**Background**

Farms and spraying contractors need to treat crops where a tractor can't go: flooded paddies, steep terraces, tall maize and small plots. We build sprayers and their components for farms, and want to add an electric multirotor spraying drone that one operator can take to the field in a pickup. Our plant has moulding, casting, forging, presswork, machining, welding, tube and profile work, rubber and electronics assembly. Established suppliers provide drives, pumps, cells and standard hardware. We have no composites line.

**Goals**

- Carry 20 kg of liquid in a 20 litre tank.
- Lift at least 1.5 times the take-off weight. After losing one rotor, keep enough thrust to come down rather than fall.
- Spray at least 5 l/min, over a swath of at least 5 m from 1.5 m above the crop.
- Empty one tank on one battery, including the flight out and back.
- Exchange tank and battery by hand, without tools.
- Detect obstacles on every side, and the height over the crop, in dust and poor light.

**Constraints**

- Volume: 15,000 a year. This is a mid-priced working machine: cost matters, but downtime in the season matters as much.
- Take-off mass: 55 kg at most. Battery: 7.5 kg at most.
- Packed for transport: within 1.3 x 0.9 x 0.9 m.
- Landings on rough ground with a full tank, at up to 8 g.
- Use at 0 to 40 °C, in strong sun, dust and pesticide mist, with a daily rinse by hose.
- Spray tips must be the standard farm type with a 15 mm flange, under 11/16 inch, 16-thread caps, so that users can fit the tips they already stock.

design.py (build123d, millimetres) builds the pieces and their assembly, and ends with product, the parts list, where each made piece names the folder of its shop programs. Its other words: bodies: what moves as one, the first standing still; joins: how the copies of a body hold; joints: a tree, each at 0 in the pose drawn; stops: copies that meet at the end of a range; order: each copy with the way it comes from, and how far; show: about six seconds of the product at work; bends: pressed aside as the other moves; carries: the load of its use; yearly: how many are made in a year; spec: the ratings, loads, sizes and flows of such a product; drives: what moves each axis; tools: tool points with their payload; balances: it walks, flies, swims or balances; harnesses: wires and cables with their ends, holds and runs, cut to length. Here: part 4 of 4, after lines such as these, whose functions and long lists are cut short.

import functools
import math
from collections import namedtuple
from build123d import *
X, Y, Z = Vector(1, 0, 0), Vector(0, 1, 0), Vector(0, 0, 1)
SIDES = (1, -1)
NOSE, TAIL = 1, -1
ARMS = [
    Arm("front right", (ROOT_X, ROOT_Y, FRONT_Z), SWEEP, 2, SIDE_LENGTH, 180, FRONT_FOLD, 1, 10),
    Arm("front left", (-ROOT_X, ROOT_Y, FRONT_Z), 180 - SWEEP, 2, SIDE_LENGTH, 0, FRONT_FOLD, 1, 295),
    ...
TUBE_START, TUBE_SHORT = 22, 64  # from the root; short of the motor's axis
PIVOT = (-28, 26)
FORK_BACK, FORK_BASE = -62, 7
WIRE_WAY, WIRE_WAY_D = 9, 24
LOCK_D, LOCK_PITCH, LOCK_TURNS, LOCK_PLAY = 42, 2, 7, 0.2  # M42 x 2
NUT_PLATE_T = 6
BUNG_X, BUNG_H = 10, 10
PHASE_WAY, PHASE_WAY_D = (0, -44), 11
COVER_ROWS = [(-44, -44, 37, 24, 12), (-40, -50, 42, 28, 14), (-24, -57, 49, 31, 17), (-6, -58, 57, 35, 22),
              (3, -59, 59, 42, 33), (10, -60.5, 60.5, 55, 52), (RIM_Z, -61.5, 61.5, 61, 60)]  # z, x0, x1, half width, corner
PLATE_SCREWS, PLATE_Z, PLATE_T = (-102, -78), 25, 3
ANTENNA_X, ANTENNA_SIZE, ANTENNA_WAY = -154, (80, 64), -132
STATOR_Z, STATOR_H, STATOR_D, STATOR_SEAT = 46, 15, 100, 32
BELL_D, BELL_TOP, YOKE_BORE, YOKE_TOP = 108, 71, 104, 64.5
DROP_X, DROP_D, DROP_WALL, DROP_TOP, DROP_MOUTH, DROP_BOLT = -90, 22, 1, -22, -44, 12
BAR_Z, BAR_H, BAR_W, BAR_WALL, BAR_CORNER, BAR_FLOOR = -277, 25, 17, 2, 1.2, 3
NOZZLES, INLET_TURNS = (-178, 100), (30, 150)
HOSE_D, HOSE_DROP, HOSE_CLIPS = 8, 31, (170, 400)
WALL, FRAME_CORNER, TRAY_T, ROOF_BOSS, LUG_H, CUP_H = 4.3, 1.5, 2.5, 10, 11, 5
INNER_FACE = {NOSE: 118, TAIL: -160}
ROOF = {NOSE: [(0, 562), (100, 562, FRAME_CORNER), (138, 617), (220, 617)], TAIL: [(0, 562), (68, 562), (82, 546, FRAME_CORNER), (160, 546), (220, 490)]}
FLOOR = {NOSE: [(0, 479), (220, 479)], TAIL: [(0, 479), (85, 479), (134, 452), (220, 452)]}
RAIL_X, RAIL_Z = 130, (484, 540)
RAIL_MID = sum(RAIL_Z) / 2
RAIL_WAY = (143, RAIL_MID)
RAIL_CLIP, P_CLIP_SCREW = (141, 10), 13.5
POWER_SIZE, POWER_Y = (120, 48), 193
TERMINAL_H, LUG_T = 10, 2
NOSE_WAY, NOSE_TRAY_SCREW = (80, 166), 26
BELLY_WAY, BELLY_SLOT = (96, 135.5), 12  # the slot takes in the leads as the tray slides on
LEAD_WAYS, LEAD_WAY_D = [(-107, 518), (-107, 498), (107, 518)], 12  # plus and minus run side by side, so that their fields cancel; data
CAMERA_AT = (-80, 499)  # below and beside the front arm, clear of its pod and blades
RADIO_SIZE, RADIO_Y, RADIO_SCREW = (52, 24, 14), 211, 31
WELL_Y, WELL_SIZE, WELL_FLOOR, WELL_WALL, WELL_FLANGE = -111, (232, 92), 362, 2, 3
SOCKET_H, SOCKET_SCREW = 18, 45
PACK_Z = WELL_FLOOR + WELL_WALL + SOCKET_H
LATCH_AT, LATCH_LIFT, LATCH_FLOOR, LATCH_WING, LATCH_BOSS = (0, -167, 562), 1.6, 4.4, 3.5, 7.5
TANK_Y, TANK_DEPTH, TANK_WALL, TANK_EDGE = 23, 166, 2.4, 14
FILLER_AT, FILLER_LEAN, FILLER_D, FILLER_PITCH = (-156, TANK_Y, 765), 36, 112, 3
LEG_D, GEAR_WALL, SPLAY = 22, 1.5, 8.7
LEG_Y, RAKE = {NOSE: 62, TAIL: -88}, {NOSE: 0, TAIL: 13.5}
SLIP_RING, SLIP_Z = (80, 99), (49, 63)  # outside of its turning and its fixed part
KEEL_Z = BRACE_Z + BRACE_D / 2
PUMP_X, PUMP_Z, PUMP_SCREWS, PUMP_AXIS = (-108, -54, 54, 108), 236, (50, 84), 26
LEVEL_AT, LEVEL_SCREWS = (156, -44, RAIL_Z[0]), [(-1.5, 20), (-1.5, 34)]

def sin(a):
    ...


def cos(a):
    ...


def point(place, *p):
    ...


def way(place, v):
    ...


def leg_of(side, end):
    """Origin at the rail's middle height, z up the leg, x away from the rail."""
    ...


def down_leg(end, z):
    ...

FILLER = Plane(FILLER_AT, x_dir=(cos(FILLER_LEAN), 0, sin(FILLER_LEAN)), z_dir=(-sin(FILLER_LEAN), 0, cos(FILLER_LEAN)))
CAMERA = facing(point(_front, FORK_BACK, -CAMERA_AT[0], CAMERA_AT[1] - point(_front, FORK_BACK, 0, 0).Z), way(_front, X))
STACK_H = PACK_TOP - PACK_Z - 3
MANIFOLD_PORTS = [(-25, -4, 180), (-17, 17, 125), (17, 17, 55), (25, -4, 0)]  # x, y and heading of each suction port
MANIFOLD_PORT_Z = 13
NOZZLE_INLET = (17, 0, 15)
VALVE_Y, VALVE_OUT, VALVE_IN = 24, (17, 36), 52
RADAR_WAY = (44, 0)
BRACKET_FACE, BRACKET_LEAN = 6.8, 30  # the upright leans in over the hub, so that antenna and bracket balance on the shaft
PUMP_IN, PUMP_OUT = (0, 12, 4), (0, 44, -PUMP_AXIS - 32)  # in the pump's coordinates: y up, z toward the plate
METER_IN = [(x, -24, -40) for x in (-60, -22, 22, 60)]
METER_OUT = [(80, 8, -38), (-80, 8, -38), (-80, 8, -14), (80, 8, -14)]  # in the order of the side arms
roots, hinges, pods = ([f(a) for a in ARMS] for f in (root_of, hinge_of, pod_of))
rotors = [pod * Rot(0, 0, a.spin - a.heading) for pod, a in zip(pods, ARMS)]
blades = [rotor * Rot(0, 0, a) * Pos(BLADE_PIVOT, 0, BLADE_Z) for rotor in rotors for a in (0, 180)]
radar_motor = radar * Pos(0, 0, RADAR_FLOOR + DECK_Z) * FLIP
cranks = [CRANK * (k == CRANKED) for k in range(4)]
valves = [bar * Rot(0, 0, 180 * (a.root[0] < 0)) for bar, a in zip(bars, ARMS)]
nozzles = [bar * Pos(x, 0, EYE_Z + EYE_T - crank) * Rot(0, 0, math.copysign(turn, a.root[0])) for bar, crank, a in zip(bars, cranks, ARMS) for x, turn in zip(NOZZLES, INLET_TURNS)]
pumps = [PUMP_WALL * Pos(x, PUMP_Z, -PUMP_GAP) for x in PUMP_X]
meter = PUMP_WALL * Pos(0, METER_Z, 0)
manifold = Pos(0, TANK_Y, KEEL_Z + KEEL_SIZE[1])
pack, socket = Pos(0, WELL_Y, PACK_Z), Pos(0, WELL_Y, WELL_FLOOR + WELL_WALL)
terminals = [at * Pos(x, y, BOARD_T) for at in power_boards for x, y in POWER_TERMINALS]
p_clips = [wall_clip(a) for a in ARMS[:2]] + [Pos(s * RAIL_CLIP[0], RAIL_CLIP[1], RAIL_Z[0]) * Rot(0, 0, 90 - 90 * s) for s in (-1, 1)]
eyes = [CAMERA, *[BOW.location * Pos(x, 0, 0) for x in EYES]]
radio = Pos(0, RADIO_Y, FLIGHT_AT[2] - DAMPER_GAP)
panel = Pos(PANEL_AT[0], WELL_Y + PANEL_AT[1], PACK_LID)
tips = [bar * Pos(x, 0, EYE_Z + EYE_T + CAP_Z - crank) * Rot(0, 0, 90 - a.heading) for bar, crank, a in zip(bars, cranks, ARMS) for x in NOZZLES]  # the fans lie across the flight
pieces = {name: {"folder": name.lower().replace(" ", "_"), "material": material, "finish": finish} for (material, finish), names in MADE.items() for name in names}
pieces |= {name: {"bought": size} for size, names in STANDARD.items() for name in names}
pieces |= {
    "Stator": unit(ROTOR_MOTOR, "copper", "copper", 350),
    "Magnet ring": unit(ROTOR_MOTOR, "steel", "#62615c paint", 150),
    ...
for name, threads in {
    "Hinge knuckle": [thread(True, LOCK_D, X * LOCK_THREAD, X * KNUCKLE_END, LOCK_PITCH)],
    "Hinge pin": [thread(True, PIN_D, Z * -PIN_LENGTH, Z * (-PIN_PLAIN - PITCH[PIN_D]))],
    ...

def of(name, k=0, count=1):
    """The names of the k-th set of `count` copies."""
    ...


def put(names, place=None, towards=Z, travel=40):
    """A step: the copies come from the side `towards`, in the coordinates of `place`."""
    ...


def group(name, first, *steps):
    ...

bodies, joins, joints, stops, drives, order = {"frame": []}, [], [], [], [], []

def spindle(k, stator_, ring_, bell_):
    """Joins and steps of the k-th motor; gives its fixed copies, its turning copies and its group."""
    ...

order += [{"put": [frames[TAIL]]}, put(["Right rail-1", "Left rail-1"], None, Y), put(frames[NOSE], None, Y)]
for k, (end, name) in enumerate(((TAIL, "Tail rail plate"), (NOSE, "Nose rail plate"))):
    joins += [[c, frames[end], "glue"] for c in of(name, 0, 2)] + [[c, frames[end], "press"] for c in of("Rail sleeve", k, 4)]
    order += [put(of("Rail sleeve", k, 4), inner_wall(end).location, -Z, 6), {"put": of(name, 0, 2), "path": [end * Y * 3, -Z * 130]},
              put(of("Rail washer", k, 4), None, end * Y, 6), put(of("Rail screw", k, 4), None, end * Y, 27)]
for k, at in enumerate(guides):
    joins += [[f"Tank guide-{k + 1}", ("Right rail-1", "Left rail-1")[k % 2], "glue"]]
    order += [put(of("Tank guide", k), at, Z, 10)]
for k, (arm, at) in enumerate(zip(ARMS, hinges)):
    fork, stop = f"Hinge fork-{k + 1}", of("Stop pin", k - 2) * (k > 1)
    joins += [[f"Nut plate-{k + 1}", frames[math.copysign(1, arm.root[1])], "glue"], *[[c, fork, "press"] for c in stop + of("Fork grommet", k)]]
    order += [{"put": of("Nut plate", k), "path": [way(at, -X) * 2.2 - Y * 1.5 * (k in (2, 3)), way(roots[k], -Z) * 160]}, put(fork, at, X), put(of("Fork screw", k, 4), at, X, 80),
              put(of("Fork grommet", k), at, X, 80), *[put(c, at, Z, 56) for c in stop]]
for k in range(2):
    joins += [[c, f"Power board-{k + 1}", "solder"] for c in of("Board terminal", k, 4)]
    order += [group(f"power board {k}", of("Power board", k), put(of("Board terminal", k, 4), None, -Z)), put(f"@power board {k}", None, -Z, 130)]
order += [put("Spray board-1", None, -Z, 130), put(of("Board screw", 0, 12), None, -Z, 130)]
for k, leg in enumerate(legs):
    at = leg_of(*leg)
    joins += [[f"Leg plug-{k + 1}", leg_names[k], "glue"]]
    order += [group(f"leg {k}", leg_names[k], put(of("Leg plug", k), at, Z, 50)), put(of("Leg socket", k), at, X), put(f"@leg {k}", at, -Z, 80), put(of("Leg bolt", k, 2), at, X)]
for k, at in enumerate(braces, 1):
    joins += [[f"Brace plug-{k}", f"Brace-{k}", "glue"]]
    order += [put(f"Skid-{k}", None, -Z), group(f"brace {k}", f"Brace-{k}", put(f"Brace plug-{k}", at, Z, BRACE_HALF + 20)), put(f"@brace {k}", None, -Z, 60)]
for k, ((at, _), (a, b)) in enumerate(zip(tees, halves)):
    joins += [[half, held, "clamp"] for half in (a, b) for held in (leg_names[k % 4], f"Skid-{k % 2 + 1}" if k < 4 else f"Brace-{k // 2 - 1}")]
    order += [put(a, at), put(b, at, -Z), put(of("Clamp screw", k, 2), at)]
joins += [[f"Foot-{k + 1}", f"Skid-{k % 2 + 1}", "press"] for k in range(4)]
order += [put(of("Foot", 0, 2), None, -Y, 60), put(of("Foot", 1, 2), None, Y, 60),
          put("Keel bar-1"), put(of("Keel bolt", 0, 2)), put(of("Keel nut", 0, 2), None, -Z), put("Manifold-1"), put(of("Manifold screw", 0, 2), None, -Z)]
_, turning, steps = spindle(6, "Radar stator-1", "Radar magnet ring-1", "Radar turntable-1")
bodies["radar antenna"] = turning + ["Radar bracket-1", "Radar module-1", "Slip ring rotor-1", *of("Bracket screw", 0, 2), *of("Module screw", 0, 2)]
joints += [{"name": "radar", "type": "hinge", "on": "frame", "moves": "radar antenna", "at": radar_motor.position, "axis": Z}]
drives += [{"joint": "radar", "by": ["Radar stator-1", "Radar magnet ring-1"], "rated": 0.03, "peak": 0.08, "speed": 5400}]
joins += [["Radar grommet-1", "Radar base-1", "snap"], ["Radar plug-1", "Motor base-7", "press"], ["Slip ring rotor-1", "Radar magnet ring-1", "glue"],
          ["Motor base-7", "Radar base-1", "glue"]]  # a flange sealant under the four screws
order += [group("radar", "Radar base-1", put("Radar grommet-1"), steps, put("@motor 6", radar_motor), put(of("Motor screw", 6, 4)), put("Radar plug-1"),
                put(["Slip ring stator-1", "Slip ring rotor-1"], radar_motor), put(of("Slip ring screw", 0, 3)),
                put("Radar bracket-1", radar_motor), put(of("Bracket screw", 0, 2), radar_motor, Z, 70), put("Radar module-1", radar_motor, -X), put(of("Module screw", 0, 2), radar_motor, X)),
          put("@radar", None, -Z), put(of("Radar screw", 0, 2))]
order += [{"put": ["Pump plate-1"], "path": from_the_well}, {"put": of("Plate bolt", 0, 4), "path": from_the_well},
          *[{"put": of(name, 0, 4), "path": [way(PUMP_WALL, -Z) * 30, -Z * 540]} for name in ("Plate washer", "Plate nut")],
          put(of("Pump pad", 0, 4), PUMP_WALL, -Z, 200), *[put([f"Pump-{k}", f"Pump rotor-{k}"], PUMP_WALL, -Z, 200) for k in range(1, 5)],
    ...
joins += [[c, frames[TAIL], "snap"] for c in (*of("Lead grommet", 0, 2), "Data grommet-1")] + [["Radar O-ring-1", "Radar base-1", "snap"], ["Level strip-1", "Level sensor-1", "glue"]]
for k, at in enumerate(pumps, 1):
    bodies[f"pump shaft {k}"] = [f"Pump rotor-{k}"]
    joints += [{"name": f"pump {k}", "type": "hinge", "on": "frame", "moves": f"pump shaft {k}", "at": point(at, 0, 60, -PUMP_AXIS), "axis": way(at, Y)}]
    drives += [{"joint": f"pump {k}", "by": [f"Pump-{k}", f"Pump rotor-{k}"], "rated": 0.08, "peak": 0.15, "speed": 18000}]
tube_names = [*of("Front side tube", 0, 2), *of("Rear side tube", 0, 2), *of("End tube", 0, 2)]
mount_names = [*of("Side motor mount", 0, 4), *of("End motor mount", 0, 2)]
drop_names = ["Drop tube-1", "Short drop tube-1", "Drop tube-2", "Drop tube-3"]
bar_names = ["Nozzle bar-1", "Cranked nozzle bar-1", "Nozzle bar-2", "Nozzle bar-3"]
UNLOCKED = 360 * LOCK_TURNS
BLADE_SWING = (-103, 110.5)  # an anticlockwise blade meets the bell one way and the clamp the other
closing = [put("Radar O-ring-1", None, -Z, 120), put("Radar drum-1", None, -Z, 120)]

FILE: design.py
def stowed(arm):
    """Sleeve run back, hub across the arm, both blades laid back and a little away from the side it folds to."""
    aside = 14 * round(cos(arm.roll))
    return {f"{arm.name} lock": UNLOCKED, f"{arm.name} rotor": (arm.heading + 90 + aside - arm.spin) % 360, f"{arm.name} blade 1": 90, f"{arm.name} blade 2": -90}


for k, (arm, root, hinge, pod, rotor) in enumerate(zip(ARMS, roots, hinges, pods, rotors)):
    n, name, arm_tube_, mount = k + 1, arm.name, tube_names[k], mount_names[k]
    knuckle, sleeve, fork, cover, bushes = f"Hinge knuckle-{n}", f"Lock sleeve-{n}", f"Hinge fork-{n}", f"Pod cover-{n}", of("Hinge bush", k, 2)
    clips, aerials = of("Hose clip", k, 2) * (k < 4), [f"Satellite antenna-{n}", f"Radio aerial-{n}", f"Aerial nut-{n}"] * (k < 2)
    grommets, keel_plug, drag = of("Tube grommet", k) * (k < 2), of("Keel plug", k - 2) * (k > 1), of("Drag washer", k, 2)
    pair = of("CCW blade" if arm.hand > 0 else "CW blade", sum(a.hand == arm.hand for a in ARMS[:k]), 2)
    clamps, washers = of("Blade clamp", k, 2), of("Friction washer", k, 4)
    fixed, turning, motor = spindle(k, f"Stator-{n}", f"Magnet ring-{n}", f"Motor bell-{n}")
    bodies[f"{name} arm"] = [knuckle, arm_tube_, mount, cover, *bushes, *clips, *aerials, *grommets, *keel_plug, *drag, *fixed, *of("Pod screw", k, 4), *of("Controller screw", k, 4), *of("Mount screw", k, 2),
                             *[f"{piece}-{n}" for piece in ("Knuckle screw", "Sleeve ring", "Arm bung", "Lamp lens", "Speed controller", "Thermal pad", "Antenna plate", "Antenna cap", "Pod gasket", "Phase grommet")]]
    bodies[f"{name} sleeve"] = [sleeve]
    bodies[f"{name} hub"] = turning + clamps + washers + [c for piece in ("Hub spacer", "Hub screw", "Blade bolt", "Blade nut") for c in of(piece, k, 2)]
    joins += [[arm_tube_, knuckle, "glue"], [arm_tube_, mount, "glue"], [f"Lamp lens-{n}", cover, "glue"], [f"Antenna cap-{n}", f"Antenna plate-{n}", "glue"],
              [f"Arm bung-{n}", knuckle, "press"], [f"Thermal pad-{n}", mount, "glue"], [f"Sleeve ring-{n}", knuckle, "snap"], [f"Phase grommet-{n}", mount, "snap"],
              [f"Pod gasket-{n}", mount, "glue"], *[[c, cover, "snap"] for c in keel_plug], *[[w, knuckle, "glue"] for w in drag],
              *[[b, knuckle, "press"] for b in bushes], *[[c, arm_tube_, "press"] for c in clips],
              *[[r, f"Antenna plate-{n}", "glue"] for r in aerials[:1]], *[[g, arm_tube_, "snap"] for g in grommets]]
    # The sleeve locks a straight arm; the drag washers hold it at any other angle, and a folded front arm lies in its clip as well.
    first = ARMS[3 - k] if k < 2 else None  # a front arm folds over the rear arm on its side
    joints += [{"name": f"{name} fold", "type": "hinge", "on": "frame", "moves": f"{name} arm", "at": point(hinge, *PIVOT, 0), "axis": way(hinge, Z), "range": [0, arm.fold],
                "holds_by": [sleeve, fork], "after": stowed(arm) | (stowed(first) | {f"{first.name} fold": first.fold} if first else {})},
               {"name": f"{name} lock", "type": "screw", "on": f"{name} arm", "moves": f"{name} sleeve", "at": root.position, "axis": way(root, X), "pitch": LOCK_PITCH, "range": [0, UNLOCKED]},
               {"name": f"{name} rotor", "type": "hinge", "on": f"{name} arm", "moves": f"{name} hub", "at": point(pod, 0, 0, STATOR_Z), "axis": way(pod, Z)}]
    stops += [{"joint": f"{name} fold", "at": 0, "between": [knuckle, fork]}, {"joint": f"{name} lock", "at": 0, "between": [sleeve, fork]}]
    stops += [{"joint": f"{name} fold", "at": arm.fold, "between": [knuckle, f"Stop pin-{k - 1}"]}] * (k > 1)
    drives += [{"joint": f"{name} rotor", "by": [f"Stator-{n}", f"Magnet ring-{n}"], "rated": 3.5, "peak": 6, "speed": 18600}]
    for i in range(2):
        bodies[f"{name} vane {i + 1}"] = [pair[i]]
        joints += [{"name": f"{name} blade {i + 1}", "type": "hinge", "on": f"{name} hub", "moves": f"{name} vane {i + 1}", "at": blades[2 * k + i].position, "axis": way(pod, Z),
                    "range": sorted(a * arm.hand for a in BLADE_SWING), "holds_by": [washers[2 * i + 1], pair[i]]}]
    order += [group(f"{name} arm", knuckle, put(bushes[0], hinge), put(bushes[1], hinge, -Z), put(drag[0], hinge), put(drag[1], hinge, -Z),
                    put(f"Arm bung-{n}", root, X, 70), put(f"Sleeve ring-{n}", root, X, 70),
                    put(arm_tube_, root, X, 70), put(sleeve, root, X, arm.length), put(f"Knuckle screw-{n}", hinge, -Y), *[put(c, root, X, arm.length) for c in clips], put(mount, root, X, 60),
                    *[put(g, pod) for g in grommets], put(f"Antenna plate-{n}", pod), put(of("Mount screw", k, 2), pod), *[put(r, pod) for r in aerials[:1]],
                    put(f"Phase grommet-{n}", pod), motor, put(f"@motor {k}", pod), put(of("Motor screw", k, 4), pod, -Z),
                    put(f"Thermal pad-{n}", pod, -Z), put(f"Speed controller-{n}", pod, -Z), put(of("Controller screw", k, 4), pod, -Z)),
              put(f"@{name} arm", root, X, 60), put(f"Hinge pin-{n}", hinge, Z, 64), put(f"Disc spring-{n}", hinge, -Z, 15), put(f"Pin nut-{n}", hinge, -Z, 15)]
    closing += [group(f"{name} cover", cover, put(f"Lamp lens-{n}", pod, X), *[put(r, pod, s * Z) for r, s in zip(aerials[1:], (-1, 1))], *[put(c, pod) for c in keel_plug]),
                put(f"Pod gasket-{n}", pod, -Z, 60), put(f"@{name} cover", pod, -Z, 60), put(of("Pod screw", k, 4), pod, -Z), put(f"Antenna cap-{n}", pod),
                group(f"{name} propeller", clamps[0], put(of("Blade bolt", k, 2), pod, -Z), put(washers[::2] + of("Hub spacer", k, 2), pod), put(pair, pod),
                      put(washers[1::2], pod), put(clamps[1], pod), put(of("Blade nut", k, 2), pod)),
                put(f"@{name} propeller", pod), put(of("Hub screw", k, 2), pod)]
    if k < 4:
        bar, nozzle = bar_names[k], [of(f"Nozzle {piece}", k, 2) for piece in ("body", "nut", "gasket", "tip", "cap")]
        plugs = of("Drop plug", k, 2)
        joins += [[p, drop_names[k], "glue"] for p in plugs]
        bodies[f"{name} arm"] += [drop_names[k], bar, *plugs, *sum(nozzle, []), *[f"{piece}-{n}" for piece in ("Drop bolt", "Drop nut", "Bar valve", "Bar bolt")]]
        order += [group(f"{name} drop", drop_names[k], put(plugs[0], pod), put(plugs[1], pod, -Z)),
                  put(f"@{name} drop", pod, -Z), put(f"Drop bolt-{n}", pod, -Y), put(f"Drop nut-{n}", pod, Y), put(bar, pod, -Z, 50),
                  put(f"Bar valve-{n}", valves[k], Y), put(f"Bar bolt-{n}", valves[k], -Y), put(nozzle[0], pod), *[put(c, pod, -Z) for c in nozzle[1:]]]

# ---- nose and covers
joins += [[g, "Lower tray-1", "snap"] for g in of("Tray grommet", 0, 2)] + [[f"Clip liner-{k}", f"Arm clip-{k}", "glue"] for k in (1, 2)]
joins += [[g, "Nose frame-1", "snap"] for g in of("Nose grommet", 0, 2)] + [["Nose gasket-1", "Nose cover-1", "glue"]]
order += [put("Nose tray-1", None, Z, 70), put(of("Nose tray screw", 0, 4), None, Z, 70), put(of("Nose grommet", 0, 2), None, Z, 70), put("Radio-1", None, Z, 60), put(of("Radio screw", 0, 2), None, Z, 60),
          put("Camera-1", CAMERA), put("Barrel nut-1", CAMERA, -Z, 14), put(of("Damper", 0, 4), None, Z, 60), put("Flight controller-1", None, Z, 60),
          put(of("Damper", 1, 4), None, Z, 60), put(of("Flight board screw", 0, 4), None, Z, 60), put(of("Spotlight", 0, 2), eyes[1]), put(of("Barrel nut", 0, 3)[1:], eyes[1], -Z, 14),
          put(of("Arm clip", 0, 2)), put(of("Clip screw", 0, 4), None, Z, 15), put(of("Clip liner", 0, 2), None, -Y, 20), put(of("Blade fork", 0, 2)), put(of("Blade fork screw", 0, 4)),
          put(of("Terminal screw", 0, 6), None, -Z, 12), put("Tail tray-1", None, -Z), {"put": ["Lower tray-1"], "path": [-Z * 10, Y * 150]}, put(of("Tray grommet", 0, 2), None, -Z, 10),
          *[{"put": of("Tray screw", k, 8), "path": [-Z * 14, end * Y * 130]} for k, end in enumerate((TAIL, NOSE))],
          group("nose cover", "Nose cover-1", put("Nose gasket-1", None, -Z)), put("@nose cover"), put(of("Nose cover screw", 0, 4), None, Z, 80), *closing]

# ---- tank and battery
bodies["tank"] = ["Tank-1", "Filler neck-1", "Outlet valve-1", "Probe ring-1", "Filler strainer-1"]
bodies["latch"] = ["Battery latch-1"]
bodies["filler cap"] = ["Tank cap-1", "Cap gasket-1", "Vent valve-1"]
bodies["battery"] = ["Battery case-1", "Cell stack-1", "Battery lid-1", "Battery panel-1", "Battery handle-1", *of("Handle screw", 0, 2), *of("Handle washer", 0, 2), *of("Handle nut", 0, 2)]
joins += [["Filler neck-1", "Tank-1", "weld"], ["Outlet valve-1", "Tank-1", "weld"], ["Filler strainer-1", "Filler neck-1", "rests"], ["Vent valve-1", "Tank cap-1", "snap"],
          ["Cap gasket-1", "Tank cap-1", "press"], ["Battery lid-1", "Battery case-1", "weld"], ["Cell stack-1", "Battery case-1", "glue"],
          ["Battery panel-1", "Battery lid-1", "glue"], ["Probe ring-1", "Outlet valve-1", "snap"]]
joints += [{"name": "tank lift", "type": "slide", "on": "frame", "moves": "tank", "at": [0, TANK_Y, RAIL_Z[1]], "axis": Z, "range": [0, 400], "comes_out": True, "holds_by": "hand"},
           {"name": "filler", "type": "screw", "on": "tank", "moves": "filler cap", "at": FILLER.origin, "axis": FILLER.z_dir, "pitch": FILLER_PITCH, "range": [0, 2520], "comes_out": True},
           {"name": "battery lift", "type": "slide", "on": "frame", "moves": "battery", "at": pack.position, "axis": Z, "range": [0, 170], "comes_out": True, "holds_by": "hand",
            "after": {"battery latch": 90}},
           {"name": "battery latch", "type": "hinge", "on": "frame", "moves": "latch", "at": LATCH_AT, "axis": Z, "holds_by": ["Latch washer-1", "Battery latch-1"]}]
order += [group("tank", "Tank-1", put("Outlet valve-1", None, -Z, 50), put("Probe ring-1", None, -Z),
                put("Filler neck-1", FILLER.location), put("Filler strainer-1", FILLER.location, Z, 80)), put("@tank", None, Z, 480),
          group("cap", "Tank cap-1", put("Cap gasket-1", FILLER.location, -Z), put("Vent valve-1", FILLER.location)), put("@cap", FILLER.location),
          group("battery", "Battery case-1", put("Cell stack-1", None, Z, 200),
                group("lid", "Battery lid-1", put("Battery panel-1"), put("Battery handle-1"), put(of("Handle screw", 0, 2)), *[put(of(name, 0, 2), None, -Z) for name in ("Handle washer", "Handle nut")]), put("@lid")),
          put("@battery", None, Z, 380), put("Latch spacer-1"), put("Latch washer-1"), put("Battery latch-1"), put("Latch screw-1")]

# ================================================================ wires and hoses
# 51.8 V: the battery, behind its own fuse and the switch that its button works, gives 120 A in hover and 260 A for seconds to the tail power board,
#   and half of that by the trunk to the nose power board. Each power board feeds three speed controllers (XT60, 20 A, 43 A for seconds);
#   each of these drives one rotor motor (MR60, 27 A, 47 A for seconds) and its lamp, and holds back when its shunt or thermistor says so.
# 51.8 V, 4 A fuse: spray board. It switches the four pumps (0.6 A each) and makes 12 V, 1 A for flow meter, level sensor and radar.
# 51.8 V, 3 A fuse: flight controller. It makes 12 V, 1 A for camera and spotlights, another 12 V, 1 A for the radio, and from that 3.3 V, 0.5 A for its sensors and receivers.
# Each speed controller has a pulse wire of its own and the motors' CAN bus, and stops only when both fall silent.
# Battery, spray board, flow meter and radar share a second bus, AUX, whose loss stops no rotor.
CUT = {
    "Battery GND": [115, 175], "Battery VBAT": [115, 155], "Battery data": [135, 205], "Battery panel": [82], "Power trunk": [465, 42, 39, 39, 38], "CAN trunk": [620],
    "Avionics supply": [195], "Avionics signals": [200], "Spray supply": [75], "Front right arm": [250, 490, 105, 54, 42, 65, 80, 65, 85, 75, 50, 80],
    "Front right motor": [140], "Front left arm": [250, 490, 105, 54, 42, 65, 80, 65, 85, 75, 50, 80], "Front left motor": [140],
    "Rear left arm": [220, 590, 54, 42, 67, 80], "Rear left motor": [140], "Rear right arm": [220, 590, 54, 42, 67, 80], "Rear right motor": [140],
    "Front arm": [145, 335, 54, 42, 22, 46], "Front motor": [140], "Rear arm": [155, 335, 54, 42, 22, 48], "Rear motor": [140], "Camera": [180], "Left spotlight": [50],
    "Right spotlight": [50], "Radio": [27], "Left pumps": [175, 65, 85], "Right pumps": [175, 85, 65], "Flow meter": [165], "Level sensor": [110, 235],
    "Radar": [160, 120, 115, 270], "Radar slip ring": [85], "Radar antenna": [26], "Suction hose 1": [145], "Pump hose 1": [145], "Suction hose 2": [90],
    "Pump hose 2": [140], "Suction hose 3": [90], "Pump hose 3": [140], "Suction hose 4": [145], "Pump hose 4": [145], "Front right hose": [162, 260, 230, 225, 71],
    "Front right nozzle hose 1": [156], "Front right nozzle hose 2": [74], "Front left hose": [162, 260, 230, 205, 71], "Front left nozzle hose 1": [176],
    "Front left nozzle hose 2": [91], "Rear left hose": [165, 445, 230, 225, 71], "Rear left nozzle hose 1": [156], "Rear left nozzle hose 2": [74],
    "Rear right hose": [165, 445, 230, 225, 71], "Rear right nozzle hose 1": [156], "Rear right nozzle hose 2": [74],
}
harnesses = []


def harness(name, ends, holds, runs, wires=(), cables=(), cover=None, after="Blade fork-1"):
    """Each run lists ends, holds and points; the free lengths from one end or hold to the next stand in CUT."""
    lengths, laid = iter(CUT[name]), []
    for run in runs:
        via = [step for stop in run[:-1] for step in ([stop, next(lengths)] if isinstance(stop, str) else [Vector(stop)])] + run[-1:]
        laid.append({"via": via, "cover": cover} if cover and run is runs[0] else via)
    harnesses.append({"name": name, "after": after, "ends": ends, "holds": holds, "runs": laid, "wires": list(wires), "cables": list(cables)})


def plug(board_, number, **more):
    return {"board": board_, "ref": f"J{number}", **more}


def outlet(copy, by, place, at, out, **more):
    return {"on": copy, "by": by, "at": point(place, *at), "out": way(place, out), **more}


def ring_lug(k, out, **more):
    """A tubular lug for 25 mm2 under the screw of the k-th terminal."""
    return outlet(f"Board terminal-{k}", "ring M5", terminals[k - 1], (0, 0, TERMINAL_H), out, row=-Z, mm2=25, **more)


def hold(place, at, along, **by):
    return {**by, "at": point(place, *at), "along": way(place, along)}


def leads(a, b, size, nets, amps):
    """Pin for pin from a to b."""
    signals = {"CANH": "yellow", "CANL": "green", "AUXH": "orange", "AUXL": "blue"}
    wires = []
    for pin, net in enumerate(nets, 1):
        supply = net in ("GND", "LAMPS", *"UVW") or net.startswith(("+", "VBAT", "VAVIONICS", "VSPRAY"))
        colour = {"GND": "black", "LAMPS": "blue"}.get(net, "red") if supply else signals.get(net, "white")
        wires.append([net, f"{a}.{pin}", f"{b}.{pin}", f"{size} {colour} silicone", amps if supply else 0.05])
    return wires


def sheathed(nets, amps):
    cores = [[net, a[2:], b[2:], size.split()[1], load] for net, a, b, size, load in leads("a", "b", "AWG26", nets, amps)]
    return [{"kind": f"{len(nets)}x0.14 cable", "d": 3.6, "from": "a", "to": "b", "cores": cores}]


def hose(name, d, bore, a, b, run, holds=None, colour="black"):
    harness(name, {"a": a, "b": b}, holds or {}, [["a", *run, "b"]], cables=[{"kind": f"{colour} PU hose {d}x{bore}", "d": d, "from": "a", "to": "b"}])


HERE, CAN, AUX = Location(), ["CANH", "CANL"], ["AUXH", "AUXL"]
TAIL_BOARD, NOSE_BOARD, SPRAY_BOARD, FLIGHT_BOARD = "Power board-1", "Power board-2", "Spray board-1", "Flight controller-1"

# ---- battery, trunk and supplies
DUCT_X = WELL_SIZE[0] / 2 - 5.6
for net, number, y, (x, z) in (("GND", 2, -15.5, LEAD_WAYS[0]), ("VBAT", 1, -24.5, LEAD_WAYS[1])):
    harness(f"Battery {net}", {"a": outlet("Battery socket-1", "lead", socket, (-58, y + 5, SOCKET_H / 2), -X), "b": ring_lug(number, -X, fitted_in_place=True)},
            {"duct": hold(HERE, (-DUCT_X, WELL_Y + y, 440), Z, by="tape", on="Battery well-1")},
            [["a", (-90, WELL_Y + y, PACK_Z - 11), (-108, WELL_Y + y, PACK_Z + 6), "duct", (x, INNER_FACE[TAIL], z), (-92, -176 - 8 * number, z + 4), "b"]], leads("a", "b", "AWG4", [net], 120))
harness("Battery data", {"a": outlet("Battery socket-1", "lead", socket, (58, -15, SOCKET_H / 2), X), "b": plug(TAIL_BOARD, 13, fitted_in_place=True)},
        {"duct": hold(HERE, (DUCT_X + 2.4, WELL_Y - 20, 440), Z, by="tape", on="Battery well-1")},
        [["a", (106, WELL_Y - 20, PACK_Z - 6), "duct", (LEAD_WAYS[2][0], INNER_FACE[TAIL], LEAD_WAYS[2][1]), (70, -216, 522), "b"]], cables=sheathed(AUX, 0))
harness("Battery panel", {"a": outlet("Cell stack-1", "lead", pack, (0, -30, STACK_H - 2.5), Y), "b": outlet("Battery panel-1", "solder", panel, (0, 0, 0), -Z)}, {},
        [["a", "b"]], leads("a", "b", "AWG30", ["+3V3", "GND", "BUTTON", "GAUGE"], 0.05), after="Cell stack-1")
rail_run = lambda s: [(s * x, y, RAIL_WAY[1] + z) for x, y, z in ((120, -202, 2), (RAIL_WAY[0], INNER_FACE[TAIL] - 12, 1), (RAIL_WAY[0], 0, 0), (RAIL_WAY[0], INNER_FACE[NOSE] + 9, 0), (122, 182, 8))]
harness("Power trunk", {f"{where} {net}": ring_lug(first + k, X) for where, first in (("tail", 3), ("nose", 7)) for k, net in enumerate(("VBAT", "GND"))},
        {"tail": hold(HERE, (88, -POWER_Y - 3, 528), (1, -0.1, -0.6)), "nose": hold(HERE, (88, POWER_Y, 536), (1, 0, -0.3))},
        [["tail", *rail_run(1), "nose"], *[[f"{where} {net}", where] for where in ("tail", "nose") for net in ("VBAT", "GND")]],
        [wire for net in ("VBAT", "GND") for wire in leads(f"tail {net}", f"nose {net}", "AWG6", [net], 60)], cover="braid")
harness("CAN trunk", {"a": plug(TAIL_BOARD, 11), "b": plug(NOSE_BOARD, 12)}, {}, [["a", (-60, -216, 524), *rail_run(-1), "b"]],
        leads("a", "b", "AWG26", CAN + AUX + [f"PULSE{k}>PULSE{k + 3}" for k in (1, 2, 3)], 0), cover="twisted")
through_roof = lambda s, aside: [(s * NOSE_WAY[0], NOSE_WAY[1] + aside, z) for z in (550, 580)]
harness("Avionics supply", {"a": plug(NOSE_BOARD, 14, keyed="label"), "b": plug(FLIGHT_BOARD, 1, keyed="label")}, {}, [["a", (50, 195, 518), *through_roof(1, 1), (62, 157, 604), "b"]],
        leads("a", "b", "AWG22", ["VAVIONICS>VBAT", "GND"], 0.4), cover="twisted")
harness("Avionics signals", {"a": plug(NOSE_BOARD, 11), "b": plug(FLIGHT_BOARD, 5)}, {}, [["a", (52, 168, 528), *through_roof(1, -4), (52, 152, 612), "b"]],
        leads("a", "b", "AWG26", CAN + AUX + [f"PULSE{k}" for k in range(1, 7)], 0), cover="twisted")
harness("Spray supply", {"a": plug(NOSE_BOARD, 15), "b": plug(SPRAY_BOARD, 1)}, {}, [["a", "b"]],
        leads("a", "b", "AWG22", ["VSPRAY>VBAT", "GND", *AUX], 2.6), cover="twisted", after="Board screw-1")

# ---- arms
for k, (arm, root, hinge, pod) in enumerate(zip(ARMS, roots, hinges, pods)):
    n, title, s = k + 1, arm.name.capitalize(), (arm.root[0] > 0) - (arm.root[0] < 0)
    power, controller, port = NOSE_BOARD if arm.root[1] > 0 else TAIL_BOARD, f"Speed controller-{n}", (1, -1, 0).index(s)
    mouth, wall = point(hinge, FORK_BACK + FORK_BASE, WIRE_WAY, 0), point(hinge, FORK_BACK - WALL - NUT_PLATE_T, WIRE_WAY, 0)
    ends = {"power": plug(power, 5 + port, fitted_in_place=True), "signals": plug(power, 8 + port, fitted_in_place=True, keyed="label"), "esc": plug(controller, 1), "esc signals": plug(controller, 3)}
    holds = {"bung": hold(root, (BUNG_X + BUNG_H / 2, 0, 0), X, by=f"Arm bung-{n}"), "pod": hold(pod, (-TUBE_SHORT, 0, -6), X),
             "fork": hold(HERE, (s * 66, 184 if power == NOSE_BOARD else -206, 496), X) if s else hold(HERE, (0, 195 if power == NOSE_BOARD else -187, 506), Z)}
    runs = [["fork", wall, mouth, "bung", "pod"], ["pod", point(pod, -36, 0, -10), "esc"], ["pod", "esc signals"], ["power", "fork"], ["signals", "fork"]]
    wires = [["VBAT", "power.2", "esc.2", "AWG12 red silicone", 20], ["GND", "power.1", "esc.1", "AWG12 black silicone", 20]]
    cables = [sheathed([*CAN, f"PULSE{port + 1}>PULSE"], 0)[0] | {"kind": "3x0.14 twisted cable", "d": 2.8, "from": "signals", "to": "esc signals"}]
    if k < 2:
        cables += [{"kind": "coax", "d": 1.13, "from": f"{what} socket", "to": what} for what in ("satellite", "radio")]
        ends |= {"satellite": outlet(f"Satellite antenna-{n}", "solder", pod, (ANTENNA_X + 6.5, 0, PLATE_Z + PLATE_T + 7), X, fitted_in_place=True),
                 "radio": outlet(f"Radio aerial-{n}", "lead", pod, (0, 0, COVER_ROWS[0][0] + 7), Z),
                 "satellite socket": plug(FLIGHT_BOARD, 7 + k, exit=Y), "radio socket": outlet("Radio-1", "U.FL", radio, (s * 23.5, -6, RADIO_SIZE[2] - 3), Z, exit=s * X)}
        holds |= {"tube": hold(pod, (ANTENNA_WAY - 30, 0, 0), X), "roof": hold(HERE, (s * NOSE_WAY[0], NOSE_WAY[1] + 7.6, ROOF[NOSE][0][1] + 1), Z, by="glue", on=f"Nose grommet-{2 - k}")}
        runs = [["fork", wall, mouth, "bung", "tube", "pod"], *runs[1:], ["tube", point(pod, ANTENNA_WAY, 0, 21), "satellite"],
                ["pod", "radio"], ["fork", "roof"], ["roof", "satellite socket"], ["roof", "radio socket"]]
    harness(f"{title} arm", ends, holds, runs, wires, cables, "braid")
    harness(f"{title} motor", {"a": outlet(f"Stator-{n}", "lead", pod, (*PHASE_WAY, STATOR_Z - 2), -Z), "b": plug(controller, 2, out=way(pod, -Z), fitted_in_place=True)}, {},
            [["a", point(pod, *PHASE_WAY, 28), point(pod, 22, -20, -10), "b"]], leads("a", "b", "AWG14", "UVW", 27), cover="shrink")

# ---- nose, pumps, sensors and radar
harness("Camera", {"a": outlet("Camera-1", "lead", CAMERA, (0, 0, -12), -Z), "b": plug(FLIGHT_BOARD, 2)}, {}, [["a", (CAMERA_AT[0], 196, 516), *through_roof(-1, -3), (-62, 155, 604), "b"]],
        leads("a", "b", "AWG26", ["+12V_OUT", "GND", "VIDEO"], 0.25), cover="twisted")
for k, name in enumerate(("Left spotlight", "Right spotlight"), 1):
    harness(name, {"a": outlet(f"Spotlight-{k}", "lead", eyes[k], (0, 0, -12), -Z), "b": plug(FLIGHT_BOARD, 2 + k)}, {}, [["a", "b"]], leads("a", "b", "AWG26", ["+12V_OUT", "LAMPS"], 0.25))
harness("Radio", {"a": outlet("Radio-1", "lead", radio, (0, -RADIO_SIZE[1] / 2, RADIO_SIZE[2] - 4), (0, -1, 1)), "b": plug(FLIGHT_BOARD, 6)}, {}, [["a", "b"]],
        leads("a", "b", "AWG26", ["+12V", "GND", "VIDEO", "TX3", "RX3"], 0.35))
belly = {s: [(s * BELLY_WAY[0], BELLY_WAY[1], FLOOR[NOSE][0][1] + z) for z in (-14, 10)] for s in SIDES}
for s, name, number, pair in ((-1, "Left pumps", 2, (1, 2)), (1, "Right pumps", 3, (3, 4))):
    harness(name, {f"p{k}": outlet(f"Pump-{k}", "lead", pumps[k - 1], (0, 104, -PUMP_AXIS - 11), Y) for k in pair} | {"b": plug(SPRAY_BOARD, number, keyed="label")},
            {"y": hold(HERE, (s * (BELLY_WAY[0] + 4), 146, 400), Z)}, [["y", *belly[s], "b"], *[[f"p{k}", "y"] for k in pair]],
            [[net, f"p{k}.{pin}", f"b.{2 * i + pin}", f"AWG24 {colour} silicone", 0.6] for i, k in enumerate(pair) for pin, net, colour in ((1, "VBAT", "red"), (2, f"PUMP{k}", "blue"))], cover="braid")
harness("Flow meter", {"a": outlet("Flow meter-1", "lead", meter, (-72, -8, -26), -X), "b": plug(SPRAY_BOARD, 4)}, {}, [["a", *belly[-1], "b"]], cables=sheathed(["+12V", "GND", *AUX], 0.13))
on_front_leg = lambda z: hold(leg_of(1, NOSE), (-LEG_D / 2 - 2, 0, -down_leg(NOSE, z)), Z, tie="Front leg-1")
harness("Level sensor", {"a": outlet("Level sensor-1", "lead", Pos(LEVEL_AT), (12, 14, -80), Y), "b": plug(SPRAY_BOARD, 5)}, {"leg": on_front_leg(430)},
        [["a", "leg", (140, 112, 452), *belly[1], "b"]], cables=sheathed(["+12V", "GND", "LEVEL"], 0.03))
harness("Radar", {"a": outlet("Radar stator-1", "lead", radar_motor, (*RADAR_WAY, STATOR_Z - 4), -Z), "b": plug(SPRAY_BOARD, 6, fitted_in_place=True)},
        {"brace": hold(HERE, (110, LEG_Y[NOSE], KEEL_Z + 2), X, tie="Brace-1"), "low": on_front_leg(260), "high": on_front_leg(370)},
        [["a", (50, 0, 208), "brace", "low", "high", (146, 116, 446), *belly[1], "b"]], cables=sheathed(["+12V", "GND", *AUX], 0.75))
harness("Radar slip ring", {"a": outlet("Radar stator-1", "solder", radar_motor, (52, 11, STATOR_Z - 2), (0.3, 1, 0)), "b": outlet("Slip ring stator-1", "lead", radar_motor, (0, SLIP_RING[1] / 2, 55), (1, 0.5, 0))}, {},
        [["a", point(radar_motor, 40, 42, 50), "b"]], leads("a", "b", "AWG26", ["+12V", "GND", *AUX], 0.42), cover="twisted")
harness("Radar antenna", {"a": outlet("Slip ring rotor-1", "lead", radar_motor, (0, 37, SLIP_Z[1]), Z), "b": outlet("Radar module-1", "solder", radar_motor, (BRACKET_FACE - 10, 40, BELL_TOP + 17), -Z)}, {},
        [["a", "b"]], leads("a", "b", "AWG26", ["+12V", "GND", *AUX], 0.42))

# ---- hoses
for k, (pump, (x, y, heading)) in enumerate(zip(pumps, MANIFOLD_PORTS)):
    copy = f"Pump-{k + 1}"
    hose(f"Suction hose {k + 1}", 12, 8, outlet("Manifold-1", "fitting", manifold, (x, y, MANIFOLD_PORT_Z), (cos(heading), sin(heading), 0)), outlet(copy, "fitting", pump, PUMP_IN, Z), [])
    hose(f"Pump hose {k + 1}", HOSE_D, 5, outlet(copy, "fitting", pump, PUMP_OUT, Y), outlet("Flow meter-1", "fitting", meter, METER_IN[k], -Y), [])
for k, (arm, root, hinge, pod, valve) in enumerate(zip(ARMS, roots, hinges, pods, valves)):
    title, s, copy = arm.name.capitalize(), math.copysign(1, arm.root[0]), f"Bar valve-{k + 1}"
    holds = {f"clip {i + 1}": hold(root, (x, 0, -HOSE_DROP), X, by=of("Hose clip", k, 2)[i]) for i, x in enumerate(HOSE_CLIPS)}
    holds["tie"] = hold(pod, (DROP_X - 10.8, s * 10.8, BAR_Z + cranks[k] + 120), Z, tie=drop_names[k])
    holds["frame"] = hold(p_clips[k], (0, 0, -HOSE_D / 2 - 1), Y, by=f"P clip-{k + 1}")
    if arm.root[1] < 0:
        colour, loop = "orange", ["frame", (s * RAIL_CLIP[0], -110, 450), point(hinge, *PIVOT, 0) - Z * 42]
    else:
        colour, loop = "black", [point(root, FORK_BACK + 4, -s * PIVOT[1], -112), "frame", point(root, 0, -s * 20, -38)]
    hose(f"{title} hose", HOSE_D, 5, outlet("Flow meter-1", "fitting", meter, METER_OUT[k], s * X), outlet(copy, "fitting", valve, (0, VALVE_Y, VALVE_IN), Z),
         [*loop, "clip 1", "clip 2", "tie"], holds, colour)
    for i, x in enumerate(NOZZLES):
        toward = s * math.copysign(1, x)
        hose(f"{title} nozzle hose {i + 1}", 6, 4, outlet(copy, "fitting", valve, (toward * VALVE_OUT[0], VALVE_Y, VALVE_OUT[1]), toward * X),
             outlet(f"Nozzle body-{2 * k + i + 1}", "fitting", nozzles[2 * k + i], NOZZLE_INLET, X), [point(valve, s * 0.55 * x, VALVE_Y, VALVE_OUT[1] + 8)] * (i == 0), colour="grey")


def running(turns, spraying):
    """Rotors at so many turns, the radar at a third of them, the pumps at `spraying`."""
    return {f"{a.name} rotor": 360 * turns * a.hand for a in ARMS} | {"radar": 120 * turns} | {f"pump {k}": 360 * spraying for k in range(1, 5)}


FLIGHT_TURNS, PEAK_THRUST = 8, 132
parked = {joint: to + running(FLIGHT_TURNS, 0).get(joint, 0) for a in ARMS for joint, to in stowed(a).items()}
product = {
    "name": "Six-rotor crop spraying drone, 20 litres",
    "yearly": 15000,
    "pieces": pieces, "bodies": bodies, "joins": joins, "joints": joints, "stops": stops, "drives": drives, "order": order, "harnesses": harnesses,
    "bends": [[f"Clip liner-{k}", f"Front side tube-{k}"] for k in (1, 2)],
    "balances": True,
    "tools": [{"on": "Tank-1", "at": [0, TANK_Y, RAIL_MID], "payload_kg": 20}],
    "carries": [{"on": ["Tank-1"], "newtons": 200}],
    "show": [{"move": running(2, 0), "seconds": 1}, {"move": running(FLIGHT_TURNS, 6), "seconds": 3, "steady": True}, {"move": parked, "seconds": 1},
             *[{"move": {f"{a.name} fold": a.fold for a in arms}, "seconds": 1} for arms in (ARMS[2:], ARMS[:2])]],
    "spec": {"grams": 27500,  # 21.1 kg dry and a 6.4 kg battery
             "volts": 52, "watts": 6200,
             "loads": [{"on": f"Motor bell-{k + 1}", "newtons": PEAK_THRUST, "way": way(pods[k], Z), "at": point(pods[k], 0, 0, BELL_TOP)} for k in range(6)],
             "flows": [{"of": "water", "bar": 3, "in": point(nozzles[0], NOZZLE_INLET[0] - 2, *NOZZLE_INLET[1:]), "out": point(tips[0], 0, 0, -22), "bore": 3}]},
}
